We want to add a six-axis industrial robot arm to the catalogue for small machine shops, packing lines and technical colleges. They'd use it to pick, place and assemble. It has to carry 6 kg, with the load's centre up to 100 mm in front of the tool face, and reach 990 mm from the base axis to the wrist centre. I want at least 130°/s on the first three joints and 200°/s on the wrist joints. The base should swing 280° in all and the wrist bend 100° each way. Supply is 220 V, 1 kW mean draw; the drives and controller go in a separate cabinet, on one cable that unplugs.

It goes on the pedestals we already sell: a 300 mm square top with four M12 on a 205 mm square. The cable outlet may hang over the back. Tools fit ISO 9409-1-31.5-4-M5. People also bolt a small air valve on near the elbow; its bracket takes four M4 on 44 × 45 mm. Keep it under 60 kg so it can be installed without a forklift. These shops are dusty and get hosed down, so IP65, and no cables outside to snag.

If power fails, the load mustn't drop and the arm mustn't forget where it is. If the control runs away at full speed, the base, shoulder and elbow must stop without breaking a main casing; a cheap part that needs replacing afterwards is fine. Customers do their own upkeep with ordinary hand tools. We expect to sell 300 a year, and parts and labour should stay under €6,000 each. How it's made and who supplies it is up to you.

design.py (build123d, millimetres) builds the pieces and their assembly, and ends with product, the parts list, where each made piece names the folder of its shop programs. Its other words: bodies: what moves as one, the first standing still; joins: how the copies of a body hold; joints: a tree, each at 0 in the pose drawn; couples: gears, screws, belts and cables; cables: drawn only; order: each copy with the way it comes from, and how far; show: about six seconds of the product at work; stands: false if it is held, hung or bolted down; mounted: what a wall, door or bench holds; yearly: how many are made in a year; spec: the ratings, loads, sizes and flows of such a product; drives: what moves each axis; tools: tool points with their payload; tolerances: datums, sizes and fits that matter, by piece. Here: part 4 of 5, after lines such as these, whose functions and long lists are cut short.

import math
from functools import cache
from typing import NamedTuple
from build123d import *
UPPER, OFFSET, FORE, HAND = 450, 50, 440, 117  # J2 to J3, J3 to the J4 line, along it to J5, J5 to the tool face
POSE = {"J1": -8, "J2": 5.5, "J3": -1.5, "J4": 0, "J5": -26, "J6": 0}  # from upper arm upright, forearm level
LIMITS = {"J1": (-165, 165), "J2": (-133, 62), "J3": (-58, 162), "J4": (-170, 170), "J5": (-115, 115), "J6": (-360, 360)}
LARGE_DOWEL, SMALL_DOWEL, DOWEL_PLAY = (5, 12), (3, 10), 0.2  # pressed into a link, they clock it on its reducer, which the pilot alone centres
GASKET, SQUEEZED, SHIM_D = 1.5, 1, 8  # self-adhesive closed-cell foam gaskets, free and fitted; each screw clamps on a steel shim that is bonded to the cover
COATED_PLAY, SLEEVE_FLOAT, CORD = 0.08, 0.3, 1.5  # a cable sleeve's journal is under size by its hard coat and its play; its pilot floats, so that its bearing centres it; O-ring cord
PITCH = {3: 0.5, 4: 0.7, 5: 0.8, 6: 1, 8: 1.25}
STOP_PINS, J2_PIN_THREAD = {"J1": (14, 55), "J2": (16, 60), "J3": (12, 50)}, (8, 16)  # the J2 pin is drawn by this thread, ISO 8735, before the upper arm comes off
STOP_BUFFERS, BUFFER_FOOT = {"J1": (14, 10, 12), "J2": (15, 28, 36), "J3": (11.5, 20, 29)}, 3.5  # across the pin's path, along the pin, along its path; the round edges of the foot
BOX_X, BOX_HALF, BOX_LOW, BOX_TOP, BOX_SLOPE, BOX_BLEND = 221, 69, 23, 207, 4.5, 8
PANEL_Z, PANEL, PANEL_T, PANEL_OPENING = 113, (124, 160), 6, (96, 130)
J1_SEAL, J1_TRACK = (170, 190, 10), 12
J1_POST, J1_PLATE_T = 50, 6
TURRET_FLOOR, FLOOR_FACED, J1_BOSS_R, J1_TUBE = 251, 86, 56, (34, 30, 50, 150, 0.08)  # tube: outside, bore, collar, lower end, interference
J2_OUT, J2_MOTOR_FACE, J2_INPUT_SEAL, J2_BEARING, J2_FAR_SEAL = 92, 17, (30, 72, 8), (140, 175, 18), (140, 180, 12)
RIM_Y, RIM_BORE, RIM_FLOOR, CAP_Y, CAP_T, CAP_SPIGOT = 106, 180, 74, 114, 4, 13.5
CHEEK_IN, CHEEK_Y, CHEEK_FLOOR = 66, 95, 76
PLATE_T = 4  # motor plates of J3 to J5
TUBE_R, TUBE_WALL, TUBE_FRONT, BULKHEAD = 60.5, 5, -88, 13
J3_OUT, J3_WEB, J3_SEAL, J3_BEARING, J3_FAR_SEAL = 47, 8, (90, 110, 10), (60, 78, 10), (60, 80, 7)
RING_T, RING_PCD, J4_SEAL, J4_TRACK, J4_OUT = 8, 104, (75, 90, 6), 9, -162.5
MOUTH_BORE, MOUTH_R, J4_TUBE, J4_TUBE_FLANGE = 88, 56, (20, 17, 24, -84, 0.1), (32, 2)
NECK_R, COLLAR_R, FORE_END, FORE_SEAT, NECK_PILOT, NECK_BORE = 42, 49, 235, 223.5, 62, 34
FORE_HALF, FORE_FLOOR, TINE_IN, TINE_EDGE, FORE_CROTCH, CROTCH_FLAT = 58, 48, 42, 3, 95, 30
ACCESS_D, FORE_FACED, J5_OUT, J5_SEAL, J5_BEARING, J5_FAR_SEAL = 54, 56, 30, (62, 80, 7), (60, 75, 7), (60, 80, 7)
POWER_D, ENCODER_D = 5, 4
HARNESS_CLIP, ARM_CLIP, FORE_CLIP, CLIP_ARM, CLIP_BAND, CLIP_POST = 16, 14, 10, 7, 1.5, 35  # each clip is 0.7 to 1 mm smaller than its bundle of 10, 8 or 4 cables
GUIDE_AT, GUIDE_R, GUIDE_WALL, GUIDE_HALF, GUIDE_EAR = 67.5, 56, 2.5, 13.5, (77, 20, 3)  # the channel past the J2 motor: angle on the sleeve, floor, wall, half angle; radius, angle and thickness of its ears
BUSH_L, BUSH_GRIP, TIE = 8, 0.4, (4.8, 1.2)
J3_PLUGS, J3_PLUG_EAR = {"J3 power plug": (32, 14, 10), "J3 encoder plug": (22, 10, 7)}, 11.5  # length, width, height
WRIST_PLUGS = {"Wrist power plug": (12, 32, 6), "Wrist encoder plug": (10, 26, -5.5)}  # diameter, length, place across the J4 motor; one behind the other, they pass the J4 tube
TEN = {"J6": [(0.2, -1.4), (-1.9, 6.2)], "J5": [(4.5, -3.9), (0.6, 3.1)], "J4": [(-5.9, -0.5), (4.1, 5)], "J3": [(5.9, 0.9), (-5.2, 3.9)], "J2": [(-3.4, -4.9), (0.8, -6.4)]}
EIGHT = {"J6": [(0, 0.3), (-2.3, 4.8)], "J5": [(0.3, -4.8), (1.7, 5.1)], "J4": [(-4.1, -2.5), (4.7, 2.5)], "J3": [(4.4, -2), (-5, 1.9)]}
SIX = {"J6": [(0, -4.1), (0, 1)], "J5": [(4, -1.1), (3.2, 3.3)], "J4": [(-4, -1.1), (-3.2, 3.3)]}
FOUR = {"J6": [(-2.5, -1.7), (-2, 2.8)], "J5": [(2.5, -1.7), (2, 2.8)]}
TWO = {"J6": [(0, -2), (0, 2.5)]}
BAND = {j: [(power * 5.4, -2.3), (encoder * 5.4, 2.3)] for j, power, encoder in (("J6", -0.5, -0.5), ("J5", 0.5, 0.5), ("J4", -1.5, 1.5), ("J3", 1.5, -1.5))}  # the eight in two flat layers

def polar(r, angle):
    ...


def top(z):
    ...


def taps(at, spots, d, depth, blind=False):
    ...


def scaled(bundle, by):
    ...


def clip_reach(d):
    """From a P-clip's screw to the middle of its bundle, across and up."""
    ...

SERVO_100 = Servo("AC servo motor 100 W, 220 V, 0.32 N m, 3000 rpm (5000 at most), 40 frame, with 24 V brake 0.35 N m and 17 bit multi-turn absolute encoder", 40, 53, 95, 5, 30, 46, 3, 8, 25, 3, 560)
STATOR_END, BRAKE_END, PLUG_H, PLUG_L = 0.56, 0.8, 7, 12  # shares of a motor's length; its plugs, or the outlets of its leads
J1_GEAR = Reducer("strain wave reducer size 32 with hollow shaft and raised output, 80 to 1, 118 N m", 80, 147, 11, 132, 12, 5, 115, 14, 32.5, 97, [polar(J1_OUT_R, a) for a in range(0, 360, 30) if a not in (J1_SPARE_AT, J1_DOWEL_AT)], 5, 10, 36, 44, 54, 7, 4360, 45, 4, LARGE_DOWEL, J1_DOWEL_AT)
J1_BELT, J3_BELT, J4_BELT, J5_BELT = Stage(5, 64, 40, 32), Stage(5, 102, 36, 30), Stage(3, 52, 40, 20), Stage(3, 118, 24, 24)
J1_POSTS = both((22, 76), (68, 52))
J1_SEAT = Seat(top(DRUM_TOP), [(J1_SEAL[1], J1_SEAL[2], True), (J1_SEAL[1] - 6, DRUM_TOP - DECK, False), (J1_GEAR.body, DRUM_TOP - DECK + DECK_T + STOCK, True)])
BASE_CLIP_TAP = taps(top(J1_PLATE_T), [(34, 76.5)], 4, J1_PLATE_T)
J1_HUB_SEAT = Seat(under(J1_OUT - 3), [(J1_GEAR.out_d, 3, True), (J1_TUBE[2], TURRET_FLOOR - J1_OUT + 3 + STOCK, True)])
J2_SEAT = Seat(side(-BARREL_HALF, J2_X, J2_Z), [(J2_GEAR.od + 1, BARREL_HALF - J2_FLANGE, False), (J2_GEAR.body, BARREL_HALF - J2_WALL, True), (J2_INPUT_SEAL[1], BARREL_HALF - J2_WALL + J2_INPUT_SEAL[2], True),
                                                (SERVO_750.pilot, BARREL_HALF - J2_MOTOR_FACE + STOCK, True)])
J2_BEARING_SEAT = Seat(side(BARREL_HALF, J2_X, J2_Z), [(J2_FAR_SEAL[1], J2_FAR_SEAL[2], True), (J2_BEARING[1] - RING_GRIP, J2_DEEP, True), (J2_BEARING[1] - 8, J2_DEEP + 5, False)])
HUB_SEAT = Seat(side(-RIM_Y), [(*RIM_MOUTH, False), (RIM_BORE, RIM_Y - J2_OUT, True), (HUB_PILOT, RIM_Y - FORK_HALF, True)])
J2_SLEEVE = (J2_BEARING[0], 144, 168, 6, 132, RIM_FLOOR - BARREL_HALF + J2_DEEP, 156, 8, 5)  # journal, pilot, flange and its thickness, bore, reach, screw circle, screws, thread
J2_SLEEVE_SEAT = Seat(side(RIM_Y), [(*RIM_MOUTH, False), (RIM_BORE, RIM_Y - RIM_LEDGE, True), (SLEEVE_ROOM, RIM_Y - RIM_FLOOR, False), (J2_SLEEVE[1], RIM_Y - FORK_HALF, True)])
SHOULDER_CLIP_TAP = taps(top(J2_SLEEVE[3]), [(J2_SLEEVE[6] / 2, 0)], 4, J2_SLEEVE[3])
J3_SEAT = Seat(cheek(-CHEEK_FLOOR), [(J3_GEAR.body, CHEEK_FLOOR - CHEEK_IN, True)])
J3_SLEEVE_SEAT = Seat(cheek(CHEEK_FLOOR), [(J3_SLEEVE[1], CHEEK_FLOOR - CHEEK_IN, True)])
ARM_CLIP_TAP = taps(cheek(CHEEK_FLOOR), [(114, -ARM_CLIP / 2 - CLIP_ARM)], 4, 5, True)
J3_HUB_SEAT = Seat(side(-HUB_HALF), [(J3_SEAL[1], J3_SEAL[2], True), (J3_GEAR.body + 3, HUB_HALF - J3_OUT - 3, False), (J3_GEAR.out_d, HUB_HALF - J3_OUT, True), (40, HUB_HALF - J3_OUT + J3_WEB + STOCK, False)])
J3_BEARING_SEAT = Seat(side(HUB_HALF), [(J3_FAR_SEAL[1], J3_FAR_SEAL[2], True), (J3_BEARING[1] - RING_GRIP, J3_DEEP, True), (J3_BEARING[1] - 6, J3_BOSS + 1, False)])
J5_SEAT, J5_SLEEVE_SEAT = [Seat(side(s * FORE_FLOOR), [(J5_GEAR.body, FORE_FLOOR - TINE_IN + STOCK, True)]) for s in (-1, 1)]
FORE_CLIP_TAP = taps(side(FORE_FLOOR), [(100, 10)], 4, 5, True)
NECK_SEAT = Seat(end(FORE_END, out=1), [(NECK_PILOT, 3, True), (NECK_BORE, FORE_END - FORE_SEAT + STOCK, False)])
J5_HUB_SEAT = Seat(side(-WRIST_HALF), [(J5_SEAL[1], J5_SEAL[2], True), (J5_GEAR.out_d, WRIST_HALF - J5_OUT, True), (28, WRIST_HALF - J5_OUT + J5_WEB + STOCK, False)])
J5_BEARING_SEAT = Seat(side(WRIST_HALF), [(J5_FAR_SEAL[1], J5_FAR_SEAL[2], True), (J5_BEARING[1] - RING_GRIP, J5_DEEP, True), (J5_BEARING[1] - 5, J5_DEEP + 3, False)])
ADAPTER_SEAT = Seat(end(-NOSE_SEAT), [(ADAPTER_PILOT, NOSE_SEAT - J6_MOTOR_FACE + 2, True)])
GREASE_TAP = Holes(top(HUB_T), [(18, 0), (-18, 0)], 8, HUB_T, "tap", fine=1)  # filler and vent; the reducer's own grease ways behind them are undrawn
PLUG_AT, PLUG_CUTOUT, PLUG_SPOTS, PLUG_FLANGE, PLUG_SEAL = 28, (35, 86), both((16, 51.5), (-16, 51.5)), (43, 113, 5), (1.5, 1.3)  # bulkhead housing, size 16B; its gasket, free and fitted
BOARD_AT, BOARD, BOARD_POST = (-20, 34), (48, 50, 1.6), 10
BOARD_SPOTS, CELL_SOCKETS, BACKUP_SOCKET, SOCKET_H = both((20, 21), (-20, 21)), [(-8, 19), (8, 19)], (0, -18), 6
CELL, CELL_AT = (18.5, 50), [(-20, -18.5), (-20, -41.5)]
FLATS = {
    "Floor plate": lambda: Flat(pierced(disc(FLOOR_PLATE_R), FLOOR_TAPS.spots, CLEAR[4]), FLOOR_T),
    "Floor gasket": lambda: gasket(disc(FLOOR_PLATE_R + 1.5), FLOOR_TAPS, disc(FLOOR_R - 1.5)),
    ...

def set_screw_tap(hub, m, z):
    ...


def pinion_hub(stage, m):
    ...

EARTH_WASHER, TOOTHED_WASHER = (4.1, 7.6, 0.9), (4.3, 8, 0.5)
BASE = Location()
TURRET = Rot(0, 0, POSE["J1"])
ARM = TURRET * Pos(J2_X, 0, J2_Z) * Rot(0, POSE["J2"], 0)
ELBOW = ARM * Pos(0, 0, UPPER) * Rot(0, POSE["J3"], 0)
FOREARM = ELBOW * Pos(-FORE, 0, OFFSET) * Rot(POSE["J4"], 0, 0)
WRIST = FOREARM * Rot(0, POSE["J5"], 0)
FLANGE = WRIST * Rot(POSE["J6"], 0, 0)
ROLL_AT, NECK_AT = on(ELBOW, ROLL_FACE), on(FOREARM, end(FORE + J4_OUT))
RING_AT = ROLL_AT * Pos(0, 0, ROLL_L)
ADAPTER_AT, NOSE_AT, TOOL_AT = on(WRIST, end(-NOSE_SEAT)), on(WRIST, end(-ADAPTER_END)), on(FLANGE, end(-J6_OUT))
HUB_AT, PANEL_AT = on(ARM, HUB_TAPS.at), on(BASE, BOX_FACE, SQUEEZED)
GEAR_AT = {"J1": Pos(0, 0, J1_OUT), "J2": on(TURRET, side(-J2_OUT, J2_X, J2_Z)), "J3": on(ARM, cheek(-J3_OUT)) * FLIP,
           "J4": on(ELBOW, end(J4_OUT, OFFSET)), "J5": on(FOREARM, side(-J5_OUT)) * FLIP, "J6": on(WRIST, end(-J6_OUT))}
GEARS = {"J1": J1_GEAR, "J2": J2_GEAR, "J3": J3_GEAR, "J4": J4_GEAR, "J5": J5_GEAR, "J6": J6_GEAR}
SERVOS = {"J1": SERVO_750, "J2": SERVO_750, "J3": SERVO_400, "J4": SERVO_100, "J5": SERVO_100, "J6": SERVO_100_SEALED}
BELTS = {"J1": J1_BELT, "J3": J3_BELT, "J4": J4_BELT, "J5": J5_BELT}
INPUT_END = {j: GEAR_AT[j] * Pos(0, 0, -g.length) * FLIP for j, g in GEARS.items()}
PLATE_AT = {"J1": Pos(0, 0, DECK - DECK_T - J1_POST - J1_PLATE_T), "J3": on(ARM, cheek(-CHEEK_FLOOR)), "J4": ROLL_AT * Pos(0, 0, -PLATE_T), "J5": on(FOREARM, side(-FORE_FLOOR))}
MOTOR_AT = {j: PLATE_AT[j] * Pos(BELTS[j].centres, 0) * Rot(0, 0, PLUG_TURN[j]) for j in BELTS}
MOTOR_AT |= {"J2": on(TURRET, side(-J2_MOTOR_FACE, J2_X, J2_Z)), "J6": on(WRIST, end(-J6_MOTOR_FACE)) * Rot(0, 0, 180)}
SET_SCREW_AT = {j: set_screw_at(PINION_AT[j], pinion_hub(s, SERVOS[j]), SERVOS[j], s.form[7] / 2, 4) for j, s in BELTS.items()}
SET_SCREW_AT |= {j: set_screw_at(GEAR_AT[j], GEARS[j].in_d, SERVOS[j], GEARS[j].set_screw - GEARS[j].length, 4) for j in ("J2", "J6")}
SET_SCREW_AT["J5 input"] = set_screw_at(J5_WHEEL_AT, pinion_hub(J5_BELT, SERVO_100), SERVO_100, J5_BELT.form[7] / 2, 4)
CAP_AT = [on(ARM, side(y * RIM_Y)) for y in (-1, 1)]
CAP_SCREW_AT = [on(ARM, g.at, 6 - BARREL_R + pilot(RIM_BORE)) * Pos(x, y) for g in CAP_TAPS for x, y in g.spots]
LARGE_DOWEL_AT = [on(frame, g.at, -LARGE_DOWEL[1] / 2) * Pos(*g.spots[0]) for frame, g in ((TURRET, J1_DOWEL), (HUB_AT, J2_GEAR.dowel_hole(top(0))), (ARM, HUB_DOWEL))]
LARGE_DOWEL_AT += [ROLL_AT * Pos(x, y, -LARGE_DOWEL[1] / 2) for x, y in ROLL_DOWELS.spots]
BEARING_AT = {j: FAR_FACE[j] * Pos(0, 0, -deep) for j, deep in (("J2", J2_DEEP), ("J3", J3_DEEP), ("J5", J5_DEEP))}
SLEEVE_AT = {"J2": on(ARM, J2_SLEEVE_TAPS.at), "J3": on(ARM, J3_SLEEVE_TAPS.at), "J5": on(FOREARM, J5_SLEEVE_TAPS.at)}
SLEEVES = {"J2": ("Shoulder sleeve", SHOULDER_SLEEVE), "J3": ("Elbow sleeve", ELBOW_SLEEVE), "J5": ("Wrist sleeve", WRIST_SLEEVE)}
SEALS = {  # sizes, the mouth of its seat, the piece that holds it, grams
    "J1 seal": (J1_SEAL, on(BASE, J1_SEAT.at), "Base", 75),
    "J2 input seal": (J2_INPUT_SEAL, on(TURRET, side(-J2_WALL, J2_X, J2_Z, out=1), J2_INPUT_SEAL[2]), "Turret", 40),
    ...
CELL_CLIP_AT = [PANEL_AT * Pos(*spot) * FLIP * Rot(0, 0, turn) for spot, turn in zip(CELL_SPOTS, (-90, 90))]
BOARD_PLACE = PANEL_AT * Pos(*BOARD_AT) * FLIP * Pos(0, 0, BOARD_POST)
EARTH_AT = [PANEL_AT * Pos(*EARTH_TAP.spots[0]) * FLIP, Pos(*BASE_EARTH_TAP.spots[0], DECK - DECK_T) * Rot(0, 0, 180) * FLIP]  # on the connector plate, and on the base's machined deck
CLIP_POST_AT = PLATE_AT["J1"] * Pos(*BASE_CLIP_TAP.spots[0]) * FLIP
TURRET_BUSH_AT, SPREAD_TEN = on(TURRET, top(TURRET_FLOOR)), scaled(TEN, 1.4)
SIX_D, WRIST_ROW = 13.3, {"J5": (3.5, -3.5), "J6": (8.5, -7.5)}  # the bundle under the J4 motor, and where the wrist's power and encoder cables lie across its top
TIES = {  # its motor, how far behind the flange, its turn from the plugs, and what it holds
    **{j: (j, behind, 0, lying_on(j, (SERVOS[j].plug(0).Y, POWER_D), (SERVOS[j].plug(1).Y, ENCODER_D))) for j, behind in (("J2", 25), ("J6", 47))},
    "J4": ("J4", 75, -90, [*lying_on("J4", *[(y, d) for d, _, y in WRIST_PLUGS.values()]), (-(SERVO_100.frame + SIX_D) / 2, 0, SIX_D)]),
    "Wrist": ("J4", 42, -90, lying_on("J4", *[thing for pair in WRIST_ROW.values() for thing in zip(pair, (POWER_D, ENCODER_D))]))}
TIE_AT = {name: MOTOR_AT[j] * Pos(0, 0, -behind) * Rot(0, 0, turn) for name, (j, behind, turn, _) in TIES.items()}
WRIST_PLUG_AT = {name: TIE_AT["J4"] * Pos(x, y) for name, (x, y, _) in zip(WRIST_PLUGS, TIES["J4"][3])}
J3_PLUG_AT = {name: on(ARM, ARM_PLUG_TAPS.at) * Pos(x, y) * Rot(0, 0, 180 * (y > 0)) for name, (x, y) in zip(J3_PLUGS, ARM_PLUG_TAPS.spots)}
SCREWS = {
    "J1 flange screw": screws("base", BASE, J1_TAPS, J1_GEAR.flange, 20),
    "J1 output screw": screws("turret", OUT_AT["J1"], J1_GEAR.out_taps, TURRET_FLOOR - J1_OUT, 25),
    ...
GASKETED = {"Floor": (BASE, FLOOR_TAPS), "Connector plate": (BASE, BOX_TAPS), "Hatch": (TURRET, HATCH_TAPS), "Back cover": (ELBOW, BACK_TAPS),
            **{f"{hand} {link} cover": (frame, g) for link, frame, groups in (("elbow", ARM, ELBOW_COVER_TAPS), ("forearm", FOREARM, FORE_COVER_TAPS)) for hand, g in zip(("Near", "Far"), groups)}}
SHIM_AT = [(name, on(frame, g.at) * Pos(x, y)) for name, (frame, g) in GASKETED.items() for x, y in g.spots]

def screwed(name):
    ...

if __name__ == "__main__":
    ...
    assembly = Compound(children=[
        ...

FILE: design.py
        *screwed("J1 motor screw"),  # J1 motor screw
        *screwed("J1 plate screw"),  # J1 plate screw
        *screwed("Base clip screw"),  # Base clip screw
        *screwed("Floor screw"),  # Floor screw
        *screwed("Connector plate screw"),  # Connector plate screw
        *screwed("Connector screw"),  # Connector screw
        *screwed("Board screw"),  # Board screw
        *screwed("Battery clip screw"),  # Battery clip screw
        *screwed("Earth screw"),  # Earth screw
        *screwed("J1 stop screw"),  # J1 stop screw
        *screwed("Hatch screw"),  # Hatch screw
        *screwed("J2 flange screw"),  # J2 flange screw
        *screwed("J2 motor screw"),  # J2 motor screw
        *screwed("J2 output screw"),  # J2 output screw
        *screwed("J2 hub screw"),  # J2 hub screw
        *screwed("J2 sleeve screw"),  # J2 sleeve screw
        *screwed("Guide screw"),  # Guide screw
        *screwed("Shoulder clip screw"),  # Shoulder clip screw
        *screwed("J3 flange screw"),  # J3 flange screw
        *screwed("J3 output screw"),  # J3 output screw
        *screwed("J3 pulley screw"),  # J3 pulley screw
        *screwed("J3 motor screw"),  # J3 motor screw
        *screwed("J3 plate screw"),  # J3 plate screw
        *screwed("J3 sleeve screw"),  # J3 sleeve screw
        *screwed("Arm clip screw"),  # Arm clip screw

        *screwed("Arm plug screw"),  # Arm plug screw
        *screwed("Stop block screw"),  # Stop block screw
        *screwed("Near elbow cover screw"),  # Near elbow cover screw
        *screwed("Far elbow cover screw"),  # Far elbow cover screw
        *screwed("Back cover screw"),  # Back cover screw
        *screwed("Roll housing screw"),  # Roll housing screw
        *screwed("Seal ring screw"),  # Seal ring screw
        *screwed("J4 flange screw"),  # J4 flange screw
        *screwed("J4 pulley screw"),  # J4 pulley screw
        *screwed("J4 motor screw"),  # J4 motor screw
        *screwed("J4 plate screw"),  # J4 plate screw
        *screwed("J4 output screw"),  # J4 output screw
        *screwed("J5 flange screw"),  # J5 flange screw
        *screwed("J5 output screw"),  # J5 output screw
        *screwed("J5 motor screw"),  # J5 motor screw
        *screwed("J5 plate screw"),  # J5 plate screw
        *screwed("J5 sleeve screw"),  # J5 sleeve screw
        *screwed("Forearm clip screw"),  # Forearm clip screw
        *screwed("Near forearm cover screw"),  # Near forearm cover screw
        *screwed("Far forearm cover screw"),  # Far forearm cover screw
        *screwed("J6 motor screw"),  # J6 motor screw
        *screwed("J6 flange screw"),  # J6 flange screw
        *screwed("Nose screw"),  # Nose screw
        *screwed("Tool flange screw"),  # Tool flange screw
        *screwed("Tool flange middle screw"),  # Tool flange middle screw
    ])


# ---------------------------------------------------------------- the product
ORANGE = "#f08c14 paint"
A356, AL6061, AL7075, C45, S235, NBR = "aluminium A356", "aluminium 6061-T6", "aluminium 7075-T6", "steel C45", "mild steel S235", "rubber NBR"
AL5052, POM = "aluminium 5052-H32", "acetal (POM)"
MADE = {
    **{n: (A356, ORANGE) for n in ("Base", "Turret", "Upper arm", "Elbow housing", "Forearm", "Wrist body", "Elbow cover", "Forearm cover", "Back cover")},
    **{n: (AL6061, ORANGE) for n in ("Shoulder cap", "Roll housing", "Seal ring", "Forearm neck", "J6 adapter", "Wrist nose")},
    **{n: (AL6061, "aluminium") for n in ("Shoulder sleeve", "Elbow sleeve", "Wrist sleeve", "J1 cable tube", "J1 input pulley", "J3 input pulley", "J4 input pulley")},
    **{n: (AL5052, ORANGE) for n in ("Turret hatch", "Floor plate", "Connector plate")},
    **{f"{j} motor plate": (S235, "zinc steel") if j == "J1" else (AL7075, "aluminium") for j in BELTS},
    **{n: ("foam", "black rubber") for n in FLATS if n.endswith("gasket")},
    "Shoulder hub": (AL7075, "aluminium"), "Tool flange": (C45, "blackened steel"), "Battery board": ("FR4", "green plastic"),
    "J1 stop block": (S235, ORANGE), "J3 stop block": (C45, "zinc steel"), "J2 cable guide": ("PA12", "white plastic"), "J4 cable tube": (POM, "white plastic"),
}
COUNT = {"Shoulder cap": 2, "Elbow cover": 2, "Forearm cover": 2, "Elbow gasket": 2, "Forearm gasket": 2, "Shaft set screw": len(SET_SCREW_AT), "Cap set screw": len(CAP_SCREW_AT),
         "J1 motor post": len(J1_POSTS), "Cap seal": 2, "Grease plug": 2, "Gasket shim": len(SHIM_AT), "Large dowel": len(LARGE_DOWEL_AT), "Small dowel": 4, "Board post": 4, "Battery clip": 2, "Encoder battery": 2,
         "Earth toothed washer": 2, "Earth tag": 2, "Earth washer": 2, **{f"{j} stop buffer": 2 for j in STOP_BUFFERS}, **{n: len(s.places) for n, s in SCREWS.items()}}
SET_SCREW = {j: f"Shaft set screw-{k + 1}" for k, j in enumerate(SET_SCREW_AT)}
LINKS = {"base": BASE, "turret": TURRET, "upper arm": ARM, "elbow": ELBOW, "forearm": FOREARM, "wrist": WRIST, "flange": FLANGE}
CARRIER, DRIVEN = dict(zip(GEARS, LINKS)), dict(zip(GEARS, list(LINKS)[1:]))
AXES = {"J1": (TURRET, (0, 0, 1)), "J2": (ARM, (0, 1, 0)), "J3": (ELBOW, (0, 1, 0)), "J4": (FOREARM, (1, 0, 0)), "J5": (WRIST, (0, 1, 0)), "J6": (FLANGE, (1, 0, 0))}
# Stretched level, with 6 kg 100 mm off the flange, J2 holds 179 N m and J3 69: 80 % of their ratings.
RATINGS = {"J1": (118, 304, 180), "J2": (225, 612, 150), "J3": (87, 204, 150), "J4": (22, 56, 225), "J5": (18, 43, 225), "J6": (5.4, 18, 360)}  # N m rated and peak, degrees a second
UPWARD, DOWNWARD, NEAR, FAR, FRONT = (0, 0, 1), (0, 0, -1), (0, -1, 0), (0, 1, 0), (-1, 0, 0)


def spot(frame, *p):
    return [round(v, 3) for v in (frame * Pos(*p)).position]


def way(frame, v=UPWARD):
    return [round(c, 6) for c in (frame * Pos(*v)).position - frame.position]


def copies(*names):
    return [c for n in names for c in ([n] if n[0] == "@" or n.rpartition("-")[2].isdigit() else [f"{n}-{k + 1}" for k in range(COUNT.get(n, 1))])]


def threads(*groups):
    return [{"male": False, "d": g.d, "pitch": g.pitch, "from": spot(g.at.location, x, y, 0), "to": spot(g.at.location, x, y, -g.depth)} for g in groups for x, y in g.spots]


def stud(d, length, fine=0):
    return [{"male": True, "d": d, "pitch": fine or PITCH[d], "from": [0, 0, 0], "to": [0, 0, -length]}]


def bought(name, material, finish, grams, tapped=None):
    return {"bought": name, "material": material, "finish": finish, "grams": round(grams, 1), **({"threads": tapped} if tapped else {})}


def drive_pieces(j):
    m, g, s = SERVOS[j], GEARS[j], BELTS.get(j)
    share, shaft = {"J1": (0.15, 0.06), "J2": (0.2, 0.03), "J5": (0.36, 0.07), "J6": (0.24, 0.1)}.get(j, (0.17, 0.06))  # of a reducer's mass, in its output and input
    hub = [g.in_taps] if g.bore else [] if s else [set_screw_tap(g.in_d, m, g.set_screw - g.length)]
    pieces = {f"{j} motor stator": bought(m.name, "steel", "black paint", 0.52 * m.grams), f"{j} motor rotor": bought(m.name, "steel", "steel", 0.22 * m.grams),
              f"{j} motor brake": bought(m.name, "steel", "black paint", 0.2 * m.grams), f"{j} motor encoder": bought(m.name, "PBT", "black plastic", 0.06 * m.grams),
              f"{j} reducer housing": bought(g.name, "steel", "steel", (1 - share - shaft) * g.grams), f"{j} reducer output": bought(g.name, "steel", "steel", share * g.grams, threads(g.out_taps)),
              f"{j} reducer input": bought(g.name, "steel", "steel", shaft * g.grams, threads(*hub))}
    if s:
        name = f"timing pulley HTD {s.pitch}M, {s.pinion} teeth, for a {s.form[0]} mm belt, bore {m.shaft} with keyway"
        pieces[f"{j} motor pulley"] = bought(name, "aluminium", "aluminium", 0.0085 * s.radius(s.pinion) ** 2 * (s.form[5] + 3), threads(set_screw_tap(pinion_hub(s, m), m, s.form[7] / 2)))
        pieces[f"{j} belt"] = {**bought(f"toothed belt HTD {s.teeth * s.pitch}-{s.pitch}M-{s.form[0]}, glass cord", "rubber", "black rubber", 0.0008 * s.teeth * s.pitch**2 * s.form[0]), "flexible": True}
    return pieces


PIECES = {n: {"folder": n.lower().replace(" ", "_"), "material": material, "finish": finish} for n, (material, finish) in MADE.items()}
PIECES |= {n: {"bought": f"{'ISO7380' if s.button else 'ISO4762'} M{s.d}x{s.length}", "finish": "blackened steel"} for n, s in SCREWS.items()}
for j in GEARS:
    PIECES |= drive_pieces(j)
for n, (sizes, _, _, grams) in SEALS.items():  # each is packed with grease behind its lip
    PIECES[n] = bought("radial shaft seal {} x {} x {}, NBR".format(*sizes), NBR, "black rubber", grams)
for j, sizes, width in (("J1", J1_SEAL, J1_TRACK), ("J4", J4_SEAL, J4_TRACK)):
    PIECES[f"{j} wear sleeve"] = bought(f"shaft wear sleeve {sizes[0]} outside x {width}, hard stainless steel, ground to Ra 0.4", "stainless steel", "ground steel", 0.0074 * sizes[0] * width)
for j, number, sizes, grams in (("J2", 61828, J2_BEARING, 850), ("J3", 61812, J3_BEARING, 105), ("J5", 61712, J5_BEARING, 65)):  # each inner ring floats on its sleeve, so that it doesn't fight the reducer's bearing
    for part, share in (("outer", 0.7), ("inner", 0.3)):
        PIECES[f"{j} bearing {part} ring"] = bought("sealed ball bearing {}-2RS C3, {} x {} x {}".format(number, *sizes), "bearing steel", "steel", share * grams)
    PIECES[f"{j} sleeve O-ring"] = bought(f"O-ring {sizes[0] - 3} x {CORD}, NBR 70", NBR, "black rubber", 0.007 * sizes[0])
for j, (d, length) in STOP_PINS.items():
    kind = f"with pulling thread M{J2_PIN_THREAD[0]}, steel, ISO 8735" if j == "J2" else "solid, steel, DIN 6325"
    PIECES[f"{j} stop pin"] = bought(f"hardened dowel pin {d} m6 x {length}, {kind}", "hardened steel, 60 HRC", "ground steel", 0.006 * d * d * length)
    PIECES[f"{j} stop buffer"] = bought("polyurethane buffer bar {} x {}, 70 Shore D, cut to {}".format(*STOP_BUFFERS[j]), "TPU", "black rubber", 0.0012 * math.prod(STOP_BUFFERS[j]))
for name, (j, *_) in TIES.items():
    PIECES[f"{name} cable tie"] = {**bought(f"cable tie {TIE[0]} x {5 * SERVOS[j].frame + 50}, heat-stabilised PA66", "PA66", "black plastic", 0.025 * SERVOS[j].frame), "flexible": True}
PIECES |= {
    "J5 input pulley": PIECES["J5 motor pulley"],
    "Shaft set screw": {"bought": "ISO4026 M4x4"}, "Cap set screw": {"bought": "ISO4026 M4x6"},
    "Large dowel": {"bought": "ISO2338 {}x{}".format(*LARGE_DOWEL)}, "Small dowel": {"bought": "ISO2338 {}x{}".format(*SMALL_DOWEL)},
    "J1 motor post": bought(f"hexagon standoff M6 x {J1_POST}, male and female", "steel", "zinc steel", 33, stud(6, 10) + threads(taps(top(J1_POST), [(0, 0)], 6, 12))),
    "Board post": bought(f"hexagon standoff M3 x {BOARD_POST}, male and female", "brass", "brass", 2, stud(3, PANEL_T) + threads(taps(top(BOARD_POST), [(0, 0)], 3, 6))),
    "Clip post": bought(f"hexagon standoff M4 x {CLIP_POST}, male and female", "steel", "zinc steel", 11, stud(4, 6) + threads(taps(top(CLIP_POST), [(0, 0)], 4, 8))),
    "Harness clip": bought(f"rubber-lined P-clip {HARNESS_CLIP} mm", "steel", "zinc steel", 6),
    "Gasket shim": bought(f"shim ring 4 x {SHIM_D} x {SQUEEZED}, stainless steel, DIN 988", "stainless steel", "steel", 0.3),
    "Earth washer": bought("spring lock washer M4, DIN 127 B, {} x {} x {}".format(*EARTH_WASHER), "spring steel", "zinc steel", 0.2),
    "Earth toothed washer": bought("serrated lock washer M4, DIN 6798 A, {} x {} x {}".format(*TOOTHED_WASHER), "spring steel", "zinc steel", 0.2),
    "Cap seal": bought(f"O-ring 175 x {CORD}, NBR 70", NBR, "black rubber", 1.2),
    "Grease plug": bought("screw plug DIN908 M8x1, steel, hexagon socket 4, with sealing ring", "steel", "zinc steel", 5, stud(8, 7, GREASE_TAP.fine)),
    "Access plug": bought(f"blanking grommet for a {ACCESS_D} mm hole", NBR, "black rubber", 9),
    "Connector": bought("heavy-duty connector size 16B: bulkhead housing with two latches and 72 pole crimp insert, 250 V 10 A, IP65", "aluminium", "grey paint", 257),
    "Connector seal": bought(f"flange gasket for a size 16B bulkhead housing, NBR, {PLUG_SEAL[0]} thick", NBR, "black rubber", 3),
    "Encoder battery": bought("lithium cell ER18505, 3.6 V, primary, with lead and plug", "steel", "#5a3f9e plastic", 30),
    "Battery clip": bought("rubber-lined P-clip 18 mm", "steel", "zinc steel", 7),
    **dict.fromkeys(("Shoulder cable clip", "Arm cable clip"), bought(f"rubber-lined P-clip {ARM_CLIP} mm", "steel", "zinc steel", 6)),
    "Turret cable bush": bought(f"split strain-relief grommet for a {J1_TUBE[1]} mm hole, ten cables", NBR, "black rubber", 7),
    "J3 power plug": bought("keyed wire-to-wire power plug and socket with latch and screw ear, 6 crimp contacts at 4.2 mm, 250 V 9 A", "PA66", "white plastic", 6),
    "J3 encoder plug": bought("keyed wire-to-wire signal plug and socket with latch and screw ear, 8 crimp contacts at 2 mm, 50 V 2 A", "PA66", "black plastic", 3),
    "Wrist power plug": bought("keyed round push-pull plug and socket, 12 mm, 12 contacts, 250 V 3 A", "PA66", "white plastic", 9),
    "Wrist encoder plug": bought("keyed round push-pull signal plug and socket, 10 mm, shielded, 12 contacts, 50 V 1 A", "PA66", "black plastic", 6),
    "Forearm cable clip": bought(f"rubber-lined P-clip {FORE_CLIP} mm", "steel", "zinc steel", 5),
    "Earth tag": bought("ring terminal M4, 2.5 mm2", "copper", "tin", 1),
}

BODIES = {
    "base": ["Base", "J1 motor post", "J1 seal", "J1 stop pin", "Clip post", "Harness clip", "Floor plate", "Floor gasket", "Connector plate", "Connector gasket", "Connector", "Connector seal", "Battery board", "Board post", "Battery clip", "Encoder battery",
             "Earth toothed washer", "Earth tag", "Earth washer"],
    "turret": ["Turret", "J1 cable tube", "J1 wear sleeve", "Turret hatch", "Hatch gasket", "J2 bearing outer ring", "J2 far seal", "J2 input seal", "J1 stop block", "J1 stop buffer", "J2 stop buffer", "Large dowel-1", "Turret cable bush", "J2 cable tie"],
    "upper arm": ["Upper arm", "Shoulder hub", "Shoulder sleeve", "Shoulder cap", "Cap seal", "Cap set screw", "Grease plug", "J2 bearing inner ring", "J3 bearing inner ring", "J2 sleeve O-ring", "J3 sleeve O-ring", "J2 stop pin", "J3 stop pin", "J3 stop block",
                  "Elbow sleeve", "Elbow cover", "Elbow gasket", "J2 cable guide", "Shoulder cable clip", "Arm cable clip", *J3_PLUGS, "Large dowel-2", "Large dowel-3"],
    "elbow": ["Elbow housing", "Roll housing", "Seal ring", "Back cover", "Back gasket", "J3 seal", "J3 far seal", "J4 seal", "J3 bearing outer ring", "J3 stop buffer", "J4 cable tie", "Wrist cable tie", *WRIST_PLUGS, "Small dowel-1", "Large dowel-4", "Large dowel-5"],
    "forearm": ["Forearm", "Forearm neck", "J4 cable tube", "J4 wear sleeve", "Forearm cover", "Forearm gasket", "Wrist sleeve", "J5 bearing inner ring", "J5 sleeve O-ring", "Access plug", "Forearm cable clip", "Small dowel-2", "Small dowel-3"],
    "wrist": ["Wrist body", "J6 adapter", "Wrist nose", "J5 seal", "J5 far seal", "J6 seal", "J5 bearing outer ring", "J6 cable tie", "Small dowel-4"],
    "flange": ["Tool flange"],
}
JOINTS, COUPLES = [], []
for j, g in GEARS.items():
    frame, axis = AXES[j]
    BODIES[CARRIER[j]] += [f"{j} motor stator", f"{j} motor brake", f"{j} motor encoder", f"{j} reducer housing"] + [f"{j} motor plate", f"{j} belt"] * (j in BELTS)
    BODIES[DRIVEN[j]] += [f"{j} reducer output"]
    BODIES[f"{j} rotor"] = [f"{j} motor rotor", SET_SCREW[j], f"{j} motor pulley" if j in BELTS else f"{j} reducer input"]
    JOINTS += [{"name": j, "type": "hinge", "on": CARRIER[j], "moves": DRIVEN[j], "at": spot(GEAR_AT[j], 0, 0, 0), "axis": way(frame, axis), "range": [a - POSE[j] for a in LIMITS[j]]},
               {"name": f"{j} rotor", "type": "hinge", "on": CARRIER[j], "moves": f"{j} rotor", "at": spot(MOTOR_AT[j], 0, 0, 0), "axis": way(frame, axis)}]
    COUPLES += [{"follows": f"{j} input" if j in BELTS else f"{j} rotor", "drive": j, "ratio": -g.ratio, "between": copies(f"{j} reducer input", f"{j} reducer output"), "unit": True}]
    if j in BELTS:
        BODIES[f"{j} input"] = [f"{j} reducer input", f"{j} input pulley"] + [SET_SCREW["J5 input"]] * (j == "J5")
        JOINTS += [{"name": f"{j} input", "type": "hinge", "on": CARRIER[j], "moves": f"{j} input", "at": spot(INPUT_END[j], 0, 0, 0), "axis": way(frame, axis)}]
        COUPLES += [{"follows": f"{j} rotor", "drive": f"{j} input", "between": copies(f"{j} motor pulley", f"{j} input pulley"), "belt": f"{j} belt-1"}]
for n, s in SCREWS.items():
    BODIES[s.body].append(n)
SHIMS = {f"{name} screw": [f"Gasket shim-{k}" for k, (owner, _) in enumerate(SHIM_AT, 1) if owner == name] for name in GASKETED}
for n, shims in SHIMS.items():
    BODIES[SCREWS[n].body] += shims


def put(names, frame=None, towards=UPWARD, travel=40):
    return {"put": copies(*names.split(", ")), **({"from": way(frame, towards), "travel": travel} if frame else {})}


def fasten(*names):
    return [put(n, SCREWS[n].places[0], travel=SCREWS[n].length + 2) for n in names]


def group(name, *steps):
    return {"group": name, "steps": list(steps)}


def reducer(j, whole=True):
    return f"{j} reducer housing, {j} reducer output" + f", {j} reducer input" * whole


def motor_group(j):
    """The motor with its pulley and plate, or with the reducer's input gear."""
    steps = [put(f"{j} motor stator, {j} motor rotor, {j} motor brake, {j} motor encoder"), put(f"{j} motor pulley" if j in BELTS else f"{j} reducer input", MOTOR_AT[j]), put(SET_SCREW[j], SET_SCREW_AT[j], travel=6)]
    return group(f"{j} motor", *steps, *([put(f"{j} motor plate", MOTOR_AT[j], travel=50), *fasten(f"{j} motor screw")] if j in BELTS else []))


def belt_on(j):
    return [{"put": [f"{j} belt-1"], "in_place": "wound"}, put(f"{j} plate screw", SCREWS[f"{j} plate screw"].places[0], travel=170 if j == "J1" else 20)]


def bearing_in(j):
    return [put(f"{j} bearing outer ring, {j} bearing inner ring", BEARING_AT[j], travel=35), put(f"{j} far seal", BEARING_AT[j], travel=15)]


def sleeve_in(j, travel):
    return [group(f"{j} sleeve", put(SLEEVES[j][0]), {"put": [f"{j} sleeve O-ring-1"], "in_place": "opened"}), put(f"@{j} sleeve", SLEEVE_AT[j], travel=travel), *fasten(f"{j} sleeve screw")]


def tie_on(j):
    return {"put": [f"{j} cable tie-1"], "in_place": "tied"}


def earth_on(k, travel):
    return [put(f"Earth {name}-{k}", EARTH_AT[k - 1], travel=travel) for name in ("toothed washer", "tag", "washer", "screw")]


COVERS = {"Connector plate screw": ("Connector plate-1", "Connector gasket-1"), "Floor screw": ("Floor plate-1", "Floor gasket-1"), "Hatch screw": ("Turret hatch-1", "Hatch gasket-1"), "Back cover screw": ("Back cover-1", "Back gasket-1"),
          **{f"{hand} {link.lower()} cover screw": (f"{link} cover-{k}", f"{link} gasket-{k}") for k, hand in enumerate(("Near", "Far"), 1) for link in ("Elbow", "Forearm")}}


def cover_on(screw_name, travel=40, *more):
    """Gasket and shims are stuck to the cover on the bench, and come off with it."""
    at, (cover, gasket_name) = SCREWS[screw_name].places[0], COVERS[screw_name]
    name = screw_name.removesuffix(" screw").lower()
    return [group(name, put(cover), put(gasket_name, at, DOWNWARD, 10), put(", ".join(SHIMS[screw_name]), at, DOWNWARD, 10), *more), put(f"@{name}", at, travel=travel), *fasten(screw_name)]


ORDER = [
    put("Base"), put(reducer("J1"), BASE, travel=70), *fasten("J1 flange screw"), put("J1 seal", BASE, travel=30), put("J1 stop pin", BASE), *earth_on(2, 200),
    put("J1 input pulley", BASE, DOWNWARD, 180), *fasten("J1 pulley screw"), put("J1 motor post", BASE, DOWNWARD, 210),
    motor_group("J1"), {"put": ["@J1 motor"], "path": [[-9.2, 0, 0], [0, 0, -190]]}, *belt_on("J1"),
    group("turret", put("Turret"), put("J1 cable tube", TURRET, DOWNWARD, 45), put("Large dowel-1", TURRET, DOWNWARD, 30), put("J1 wear sleeve", TURRET, DOWNWARD, 15),
          *bearing_in("J2"), put("J2 input seal", TURRET, NEAR, 45), put("J2 stop buffer", TURRET, NEAR, 35)),
    put("@turret", BASE, travel=100),  # its screws come down through the hatch, a little toward the middle, and a long key reaches each in line
    *[{"put": [f"J1 output screw-{k}" for k, (x, _) in enumerate(J1_GEAR.out_spots, 1) if (x > 1) == (aside < 0)], "path": [[0, 0, 27], [aside, 0, 0], [0, 0, 180]]} for aside in (-3, 3)],
    put("Upper arm", ARM, travel=200), put(reducer("J2", False), ARM, NEAR, 90), *fasten("J2 flange screw"), put("J2 stop pin", ARM, NEAR, 70),
    put("Shoulder hub", ARM, NEAR), put("Large dowel-2, Large dowel-3", ARM, NEAR, 25), *fasten("J2 output screw", "J2 hub screw"), put("Grease plug", ARM, NEAR, 25),
    motor_group("J2"), put("@J2 motor", ARM, FAR, 190), *fasten("J2 motor screw"), *sleeve_in("J2", 80),
    group("elbow", put("Elbow housing"), put("Small dowel-1", ELBOW, NEAR, 25), put("Large dowel-4, Large dowel-5", ROLL_AT, travel=10), put("J3 seal", ELBOW, NEAR, 15), *bearing_in("J3"), put("J3 stop buffer", ELBOW, FAR, 25)),
    put("@elbow", ARM, travel=150), put(reducer("J3"), ARM, NEAR, 60), *fasten("J3 flange screw", "J3 output screw"), *sleeve_in("J3", 55),
    group("stop block", put("J3 stop block"), put("J3 stop pin", ARM, FAR, 50)), put("@stop block", ARM, FAR, 50), *fasten("Stop block screw"),
    put("J3 input pulley", ARM, NEAR, 20), *fasten("J3 pulley screw"), motor_group("J3"), put("@J3 motor", ARM, NEAR, 160), *belt_on("J3"),
    group("roll drive", put("Roll housing"), put(reducer("J4"), ROLL_AT, travel=50), *fasten("J4 flange screw"), put("J4 input pulley", ROLL_AT, DOWNWARD, 45), *fasten("J4 pulley screw"),
          motor_group("J4"), put("@J4 motor", ROLL_AT, DOWNWARD), *belt_on("J4"),
          group("seal ring", put("Seal ring"), put("J4 seal", RING_AT, travel=10)), put("@seal ring", RING_AT, travel=15), *fasten("Seal ring screw")),
    put("@roll drive", ROLL_AT, travel=120), *fasten("Roll housing screw"),
    group("neck", put("Forearm neck"), put("J4 cable tube", NECK_AT, DOWNWARD, 60), put("J4 wear sleeve", NECK_AT, DOWNWARD, 95), put("Small dowel-2", NECK_AT, DOWNWARD, 10), put("Small dowel-3", NECK_AT, travel=10)), put("@neck", NECK_AT, travel=90),
    put("Forearm", NECK_AT, travel=15), *fasten("J4 output screw"), put("Access plug", FOREARM, FRONT, 15),
    group("wrist", put("Wrist body"), put("Small dowel-4", WRIST, NEAR, 20), put("J5 seal", WRIST, NEAR, 10), *bearing_in("J5")), put("@wrist", FOREARM, FRONT, 140),
    put(reducer("J5"), FOREARM, NEAR), *fasten("J5 flange screw", "J5 output screw"), *sleeve_in("J5", 40),
    put("J5 input pulley", FOREARM, NEAR, 25), put(SET_SCREW["J5 input"], SET_SCREW_AT["J5 input"], travel=6), motor_group("J5"), put("@J5 motor", FOREARM, NEAR, 120), *belt_on("J5"),
    # The wrist's harness, a finished part, goes in from the forearm's window: one end back through the J4 tube, the other through the wrist's sleeve and out at the nose, where it is plugged into the J6 motor and tied.
    group("hand drive", put("J6 adapter"), put(reducer("J6", False), ADAPTER_AT, travel=20), *fasten("J6 flange screw"), motor_group("J6"), put("@J6 motor", ADAPTER_AT, DOWNWARD, 50), *fasten("J6 motor screw"), tie_on("J6")),
    put("@hand drive", ADAPTER_AT, travel=130), group("nose", put("Wrist nose"), put("J6 seal", NOSE_AT, travel=10)), put("@nose", NOSE_AT, travel=30), *fasten("Nose screw"),
    put("Tool flange", TOOL_AT, travel=15), *fasten("Tool flange screw", "Tool flange middle screw"),
    # Now the main harness, with its plugs on, is drawn in from the base to the elbow, and both are clamped joint by joint, the split grommet being closed round its cables first; the cables have no step of their own
    *[put(name, CLIP_POST_AT, travel=150) for name in ("Clip post", "Harness clip", "Base clip screw")], put("Turret cable bush", TURRET, travel=160), tie_on("J2"),
    put("J2 cable guide", ARM, FAR, 80), *fasten("Guide screw"), put("Shoulder cable clip", ARM, FAR, 30), *fasten("Shoulder clip screw"),
    put("Arm cable clip", ARM, FAR, 25), *fasten("Arm clip screw"), put(", ".join(J3_PLUGS), ARM, FAR, 25), *fasten("Arm plug screw"),
    tie_on("Wrist"), put(", ".join(WRIST_PLUGS), ELBOW, (0.8, 0, 0.6), 100), tie_on("J4"), put("Forearm cable clip", FOREARM, FAR, 15), *fasten("Forearm clip screw"),
    group("J1 stop", put("J1 stop block"), put("J1 stop buffer", TURRET, DOWNWARD, 15)), put("@J1 stop", TURRET, travel=30), *fasten("J1 stop screw"),
    *cover_on("Connector plate screw", 40, put("Connector seal", PANEL_AT, travel=10), put("Connector", PANEL_AT, travel=20), *fasten("Connector screw"), put("Board post", BOARD_PLACE, travel=10), put("Battery board", BOARD_PLACE, travel=10), *fasten("Board screw"),
              *[step for k in (1, 2) for step in (group(f"cell {k}", put(f"Encoder battery-{k}"), put(f"Battery clip-{k}", CELL_CLIP_AT[k - 1], FAR, 35)), put(f"@cell {k}", BOARD_PLACE, travel=25))],
              *fasten("Battery clip screw"), *earth_on(1, 10)),
    *cover_on("Floor screw"), *cover_on("Hatch screw", 15),
    *[step for k, at in enumerate(CAP_AT, 1) for step in (group(f"cap {k}", put(f"Shoulder cap-{k}"), {"put": [f"Cap seal-{k}"], "in_place": "opened"}), put(f"@cap {k}", at, travel=20))],
    *[put(f"Cap set screw-{k}", at, travel=10) for k, at in enumerate(CAP_SCREW_AT, 1)],
    *[step for name in list(COVERS)[3:] for step in cover_on(name)],
]


def drawing(*seats, position=0.05):
    """A link's fits are held to each other; the face and the first fit of its first seat are the datums."""
    fits = [{"at": spot(seat.at.location, 0, 0, -2 - (seat.steps[k - 1][1] if k else 0)), "d": d, "size": "JS7" if d % 1 else "H7", "position": position, "ra": 1.6}
            for seat in seats for k, (d, _, fit) in enumerate(seat.steps) if fit]
    face = spot(seats[0].at.location, seats[0].steps[0][0] / 2 + 2, 0, 0)
    return {"general": "ISO 2768-mK", "datums": [face, [round(c + fits[0]["d"] / 2 * x, 3) for c, x in zip(fits[0]["at"], seats[0].at.x_dir)]], "features": fits}


TOLERANCES = {"Base": drawing(J1_SEAT), "Turret": drawing(J2_BEARING_SEAT, J2_SEAT, J1_HUB_SEAT), "Upper arm": drawing(HUB_SEAT, J2_SLEEVE_SEAT, J3_SEAT, J3_SLEEVE_SEAT, position=0.1),
              "Elbow housing": drawing(J3_HUB_SEAT, J3_BEARING_SEAT), "Forearm": drawing(J5_SEAT, J5_SLEEVE_SEAT, NECK_SEAT), "Wrist body": drawing(J5_BEARING_SEAT, J5_HUB_SEAT, ADAPTER_SEAT)}

# Supply rails, all but the cells' 3.6 V from the controller's cabinet through the base connector; the cabinet's stop circuit cuts the drives and the brake rail:
#   220 V three-phase from six servo drives: J1, J2 4.2 A (12.6 A peak), J3 2.6 A (7.8 A peak), J4 to J6 0.9 A (2.7 A peak), fused in the cabinet
#     each power cable is a sleeve of 0.5 mm2 ETFE cores; its earth core earths the motor and the link that carries it; each phase of J1 and J2 takes two of the connector's 10 A contacts
#   24 V, 2.2 A from six brake relays: two more cores of each power cable
#   5 V, 0.6 A and RS-485 from each drive's encoder input: the shielded encoder cables
#   3.6 V, 0.6 mA from the two cells, each through a fuse and a diode on the battery board: one pair of each encoder cable, spliced in behind the connector
#   protective earth, 2.5 mm2, from the connector to the base casting and to the connector plate: each tag lies on a serrated washer, on metal that is masked from paint
X, Y, Z = Vector(1, 0, 0), Vector(0, 1, 0), Vector(0, 0, 1)
ALL = {**TEN, "J1": [(-8.3, -5), (-10.3, 0.9)], "earth": [(1.5, 8)]}
CLIPPED_TEN, CLIPPED_EIGHT = scaled(TEN, 0.92), scaled(EIGHT, 0.93)
IN_BASE_CLIP = Vector(*BASE_CLIP_TAP.spots[0], PLATE_AT["J1"].position.Z) - Vector(0, clip_reach(HARNESS_CLIP)[0], CLIP_POST + clip_reach(HARNESS_CLIP)[1])
IN_SHOULDER_CLIP = Vector(SHOULDER_CLIP_TAP.spots[0][0] - clip_reach(ARM_CLIP)[0], RIM_FLOOR + J2_SLEEVE[3] + clip_reach(ARM_CLIP)[1], 0)
IN_ARM_CLIP, IN_FORE_CLIP = Vector(0, CHEEK_FLOOR + clip_reach(ARM_CLIP)[1], UPPER - ARM_CLIP_TAP.spots[0][0]), Vector(FORE_CLIP_TAP.spots[0][0], FORE_FLOOR + clip_reach(FORE_CLIP)[1], -FORE_CLIP_TAP.spots[0][1] - clip_reach(FORE_CLIP)[0])
IN_GUIDE, IN_J4_TIE = X.rotate(Axis.Y, GUIDE_AT) * (GUIDE_R + 4.4), Vector(TUBE_FRONT + PLATE_T + TIES["J4"][1], 0, OFFSET - J4_BELT.centres - (SERVO_100.frame + SIX_D) / 2)
# The harness: body, the point in that link, the way it runs, the way its bundle lies, the bundle. No joint twists its free length by more than 360 degrees a metre.
SERVICE_LOOP = [  # 200 mm to spare in the box: the connector plate comes out and turns over, for a change of cells
    ("base", (BOX_X + SQUEEZED + PANEL_T - 14, PLUG_AT, PANEL_Z), -X, Z, ALL), ("base", (160, -2, 149), (-0.4, -1, 0.3), (1, -0.3, 0.1), ALL), ("base", (157, -48, 109), (0.2, 0, -1), X, ALL), ("base", (157, 0, 58), (-0.3, 1, -0.1), X, ALL)]
THROUGH_J1 = SERVICE_LOOP + [  # 460 mm from the clip to the bush take J1's twist: 360 degrees a metre
    ("base", (104, 51, 88), (-1, 0.15, 0.3), Y, TEN), *[("base", IN_BASE_CLIP + X * x, -X, Y, CLIPPED_TEN) for x in (5, -5)], ("base", (-96, 27, 43), (-0.1, -1, -0.5), -X, TEN), ("base", (-48, -26, 46), (1, 0, 0.7), -Y, TEN),
    ("base", (0, 0, J1_TUBE[3] - 10), Z, X, TEN), *[("turret", (0, 0, TURRET_FLOOR + z), Z, X, SPREAD_TEN) for z in (-BUSH_L, 2)]]

THROUGH_J2 = THROUGH_J1 + [  # a free bow of 215 mm in the turret follows the guide's mouth; from there on the harness is still in the upper arm
    ("turret", (20, -5, 315), (0, -0.2, 1), X, EIGHT), ("turret", (-11, -12, 342), (-1, -0.1, -0.1), Z, EIGHT), ("turret", (-52, -5, 315), (-1, 0.4, -0.8), (-0.9, -0.2, 1), EIGHT),
    *[("upper arm", IN_GUIDE + Y * y, Y, Y.cross(IN_GUIDE), BAND) for y in (RIM_FLOOR - J2_SLEEVE[5], RIM_FLOOR + 3)], ("upper arm", (54, 96, -33), (0.9, -0.4, 1), (-1, -0.1, 0.8), EIGHT),
    *[("upper arm", IN_SHOULDER_CLIP + Z * z, Z, -X, CLIPPED_EIGHT) for z in (-5, 5)], ("upper arm", (37, 92, 50), (-1, 0, 1), (-1, 0, -1), EIGHT), ("upper arm", (9, 87, 84), (-0.6, -0.1, 1), -X, BAND),
    ("upper arm", (0, 84, 125), (0, -0.1, 1), -X, EIGHT), ("upper arm", (0, 58, 216), (0, -0.2, 1), -X, EIGHT), ("upper arm", (0, 58, 250), (0, 0.2, 1), -X, EIGHT), ("upper arm", (0, 84, 313), (0, 0.2, 1), -X, EIGHT),
    ("upper arm", IN_ARM_CLIP - Z * 5, Z, -X, CLIPPED_EIGHT), ("upper arm", IN_ARM_CLIP + Z * 18, Z, -X, EIGHT)]
THROUGH_J3 = THROUGH_J2 + [  # 480 mm, in one turn under the far cover and one in the elbow's hub, take 163 degrees
    ("upper arm", (9, 101, 386), (0.6, 0.7, 1), (-1, 0.3, 0.4), SIX), ("upper arm", (40, 108, 425), (0.6, 0, 1), (-1, 0.1, 0.6), SIX), ("upper arm", (43, 108, 474), (-0.6, 0, 1), (-1, 0, -0.6), SIX),
    ("upper arm", (10, 108, 492), -X, -Z, SIX), ("upper arm", (-20, 106, 476), (-0.6, -0.3, -1), (1, -0.2, -0.5), SIX), ("upper arm", (-20, 90, 451), (0.5, -1, -0.8), (1, 0.3, 0.3), SIX),
    ("elbow", (7, 54, 0), (0.9, -1, 0.1), (0.8, 1, 0.7), SIX), ("elbow", (28, 30, -11), (0.4, -0.7, -1), (1, 0.1, 0.3), SIX), ("elbow", (24, 20, -36), (-0.7, -0.1, -1), (1, -0.3, -0.6), SIX),
    ("elbow", (-4, 26, -50), (-1, 0.2, 0.1), (-0.1, -0.2, -1), SIX), ("elbow", (-32, 23, -37), (-0.8, -0.6, 1), (-0.9, -0.5, -1), SIX), ("elbow", (-34, 9, -18), (0.7, -0.8, 1), (-0.8, -1, -0.3), SIX), ("elbow", IN_J4_TIE, X, -Y, SIX)]
THROUGH_J4 = [  # 490 mm, through the tube and in one turn behind the J5 motor, take 170 degrees
    ("elbow", (J4_TUBE[3], 0, OFFSET), -X, -Z, FOUR), ("forearm", (FORE_SEAT, 0, 0), -X, -Z, FOUR),
    ("forearm", (204, 10, -3), (-0.8, 1, 0), -Z, FOUR), ("forearm", (192, 24, 8), (-0.5, 0.4, 1), (-1, 0.9, -0.9), FOUR), ("forearm", (185, 19, 26), (-0.2, -0.9, 1), (-1, 0.4, 0.1), FOUR),
    ("forearm", (186, -4, 32), (0.2, -1, 0), (-1, -0.2, 0.1), FOUR), ("forearm", (197, -28, 19), (0.3, -0.6, -1), (-1, -0.4, -0.1), FOUR), ("forearm", (195, -32, -13), (-0.4, 0.2, -1), (-1, -0.1, 0.5), FOUR),
    ("forearm", (183, -16, -31), (-0.4, 1, -0.3), (-0.9, -0.1, 1), FOUR), ("forearm", (179, 17, -28), (0, 1, 0.3), (-0.6, -0.1, 1), FOUR), ("forearm", (171, 48, -19), (-0.8, 1, 0.1), (-0.4, -0.5, 1), FOUR),
    ("forearm", (146, 57, -20), (-1, 0, -0.1), (-0.1, -0.3, 1), FOUR), *[("forearm", IN_FORE_CLIP + X * x, -X, Z, scaled(FOUR, 0.93)) for x in (5, -5)]]
THROUGH_J5 = [  # 330 mm, in one turn under the far cover and a half in the sleeve, take 115 degrees
    ("forearm", (29, 61, -20), (-1, 0, -0.1), (-0.1, 0.7, 1), TWO), ("forearm", (-14, 62, -21), (-1, 0, 0.6), (0.4, 1, 0.6), TWO), ("forearm", (-28, 63, 1), Z, (0.4, 1, 0), TWO), ("forearm", (-15, 66, 23), (1, 0.1, 0.6), (0, 1, -0.3), TWO),
    ("forearm", (11, 69, 23), (1, 0.1, -0.5), (-0.1, 1, -0.1), TWO), ("forearm", (25, 66, 5), (0.1, -0.4, -1), (0.3, 1, -0.4), TWO)]
OVER_J6_MOTOR = [  # its power and its encoder cable, from the sleeve's mouth to the tie
    [("forearm", (16, 54, -12), (-1, -1, -0.6)), ("wrist", (-5, 43, -13), (-1, -0.7, 0.6)), ("wrist", (-18, 30, 7), (-0.3, -0.6, 1)), ("wrist", (-20, 15, 24), (0.1, -1, 0.4)), ("wrist", (-14, 1, 25), (1, -1, -0.2))],
    [("forearm", (20, 52, -10), (-1, -1, -0.5)), ("wrist", (-1, 41, -12), (-1, -0.7, 0.7)), ("wrist", (-15, 31, 10), (-0.3, -0.6, 1)), ("wrist", (-16, 23, 20), (0, -1, 0.7)), ("wrist", (-11, 9, 23), (1, -1, -0.1))]]
TURN_TO_J3 = [(21, 84, 355, 16.5), (21, 81, 354, 16.5)]  # the half circles from the arm's clip to the J3 plugs: their middle and radius
ROUND_J4_MOTOR = {  # each motor's power and encoder cable, from the tie under the J4 motor round its end
    "J4": [[((21, 8, -4), (1, 0.5, 0.7)), ((27, 18, 11), (-0.2, 0.6, 1)), ((15, 25, 24), (-1, 0.2, 0.4))], [((16, 4, -14), (1, 0.3, 0.2)), ((27, 12, -6), (0.4, 0.8, 1)), ((25, 21, 7), (-0.8, 0.5, 1))]],
    "J5": [[((28, -5, -5), (1, 0, 0.5)), ((41, -3, 13), (0.2, 0.2, 1)), ((35, 1, 34), (-0.9, 0.2, 1))], [((30, -7, -11), (1, -0.1, 0.5)), ((46, -8, 10), (0.2, 0, 1)), ((39, -5, 35), (-0.9, 0.1, 1))]],
    "J6": [[((27, 0, -2), (1, 0.1, 0.5)), ((40, 3, 15), (0.2, 0.2, 1)), ((34, 7, 35), (-0.9, 0.2, 1))], [((27, -9, -8), (1, -0.2, 0.5)), ((41, -11, 10), (0.2, 0, 1)), ((35, -9, 33), (-0.9, 0.1, 1))]]}
BACK_TO_J5 = [[((77, 52, -14), (-1, 0.1, 0.8)), ((69, 57, 1), (0, 0.4, 1)), ((77, 64, 15), (1, 0.5, 0.8)), ((97, 68, 19), (1, 0.1, -0.2)), ((131, 64, -2), (1, -0.1, -0.3)), ((159, 55, -5), (0.9, -1, 0))],
              [((72, 61, -14), (-1, 0.1, 0.7)), ((64, 63, 3), (0.1, 0.2, 1)), ((77, 60, 19), (1, -0.2, 0.3)), ((121, 59, 12), (1, 0.1, -0.2)), ((157, 58, 5), (1, -0.8, -0.1))]]


def station(body, point, heading):
    return [body, spot(LINKS[body], *point), way(LINKS[body], tuple(Vector(heading).normalized()))]


def lane(trunk, j, encoder):
    for body, point, heading, spread, bundle in trunk:
        (u, v), normal = bundle[j][encoder], Vector(heading).cross(Vector(spread)).normalized()
        yield station(body, Vector(point) + normal.cross(Vector(heading).normalized()) * u + normal * v, heading)


def into_motor(j, encoder, face):
    """The end of a cable, in one face of a motor's plug."""
    m, at = SERVOS[j], MOTOR_AT[j]
    return [CARRIER[j], spot(at, *(m.plug(encoder) + face * abs(face.dot(Vector(PLUG_H, m.frame / 5, PLUG_L))) / 2)), way(at, tuple(-face))]


def under_tie(name, k):
    j, _, _, held = TIES[name]
    return [CARRIER[j], spot(TIE_AT[name], *held[k][:2], 0), way(TIE_AT[name], UPWARD if name == "Wrist" else DOWNWARD)]


def j3_plug(encoder):
    """Where the harness goes into a plug, and where the motor's lead comes out."""
    name = list(J3_PLUGS)[encoder]
    (length, _, high), down = J3_PLUGS[name], Vector(way(ARM, DOWNWARD))
    middle = (J3_PLUG_AT[name] * Pos(0, -J3_PLUG_EAR, high / 2)).position
    return [["upper arm", spot(BASE, *(middle + down * s * length / 2)), list(down)] for s in (-1, 1)]


def wrist_plug(j, encoder):
    """Where the main harness goes into a plug, and where the wrist's comes out."""
    name = list(WRIST_PLUGS)[encoder]
    _, length, across = WRIST_PLUGS[name]
    return [["elbow", spot(WRIST_PLUG_AT[name], 0, WRIST_ROW[j][encoder] - across, s * length / 2), way(TIE_AT["J4"])] for s in (-1, 1)]


def motor_cables(j, e):
    """The runs of a motor's power cable (e = 0) or encoder cable (e = 1)."""
    s = 2 * e - 1
    if j == "J1":
        return [[*lane(SERVICE_LOOP, j, e), station("base", (122, 44, 56 - 19 * e), (-1, 0.1, -0.2 * e)), into_motor(j, e, -Y)]]
    if j == "J2":
        return [[*lane(THROUGH_J1, j, e), station("turret", (-30 - 5 * e, -11 - 3 * e, 321 + 14 * e), (-0.5 - 0.2 * e, 0.5 * e - 0.4, 1)), under_tie(j, e), into_motor(j, e, Z)]]
    if j == "J3":
        (into, out), (middle, y, high, r) = j3_plug(e), TURN_TO_J3[e]
        return [[*lane(THROUGH_J2, j, e), *[station("upper arm", (s * (middle - x), y + x / 6, high + z), (s * z, -z / 6, x)) for x, z in (polar(r, a) for a in (45, 90, 135))], into],
                [out, station("upper arm", (28 * s, 78, 306), (-s, -0.6, -0.8)), station("upper arm", (5 * s, 56 + 7 * e, 306), (-0.8 * s, -1, 0.4)), into_motor(j, e, -Z)]]
    main = [*lane(THROUGH_J3, j, e), *[station("elbow", *bend) for bend in ROUND_J4_MOTOR[j][e]]]
    if j == "J4":
        return [[*main, into_motor(j, e, -Z)]]
    into, out = wrist_plug(j, e)
    wrist = [out, under_tie("Wrist", 2 * list(WRIST_ROW).index(j) + e), *lane(THROUGH_J4, j, e)]
    if j == "J5":
        return [[*main, into], [*wrist, *[station("forearm", *bend) for bend in BACK_TO_J5[e]], into_motor(j, e, -Z)]]
    return [[*main, into], [*wrist, *lane(THROUGH_J5, j, e), *[station(*bend) for bend in OVER_J6_MOTOR[e]], under_tie(j, e), into_motor(j, e, Z)]]


def on_panel(frame, point, heading):
    return ["base", spot(frame, *point), way(frame, heading)]


CABLES = [{"d": d, "finish": finish, "through": run} for j in GEARS for e, (d, finish) in enumerate(((POWER_D, "black rubber"), (ENCODER_D, "#2f7d4f plastic"))) for run in motor_cables(j, e)]
INSERT = [on_panel(PANEL_AT, (PLUG_AT - 9, y, PANEL_T - 14), UPWARD) for y in (30, -34)]
SOCKETS = [on_panel(BOARD_PLACE, (x, y, BOARD[2] + SOCKET_H), DOWNWARD) for x, y in (*CELL_SOCKETS, BACKUP_SOCKET)]
CABLES += [{"d": 2, "finish": "red plastic", "through": [on_panel(PANEL_AT, (x - CELL[1] / 2, y, -CELL[0] / 2 - CLIP_BAND), FRONT), on_panel(PANEL_AT, (x - CELL[1] / 2 - 10, y + 8, -19), (0, 0.7, -0.7)), on_panel(PANEL_AT, (x - 20 + 16 * k, 2, -31), (0.8, 0.6, 0)), socket]}
           for k, ((x, y), socket) in enumerate(zip(CELL_AT, SOCKETS))]
CABLES += [{"d": 3, "finish": "grey plastic", "through": [on_panel(BOARD_PLACE, (*BACKUP_SOCKET, BOARD[2] + SOCKET_H), UPWARD), on_panel(PANEL_AT, (0, 42, -38), (0.87, -0.5, 0)), INSERT[0]]},
           {"d": 3, "finish": "#9bb820 plastic", "through": [on_panel(EARTH_AT[0], (-13, 0, 1.5), UPWARD), on_panel(PANEL_AT, (2, -48, -36), (0.77, 0.64, 0)), INSERT[1]]},
           {"d": 3, "finish": "#9bb820 plastic", "through": [*lane(SERVICE_LOOP[:3], "earth", 0), station("base", (125, -52, 84), -X), station("base", (40, -88, 118), (-1, -0.1, 0.8)), on_panel(EARTH_AT[1], (-13, 0, 1.5), DOWNWARD)]}]
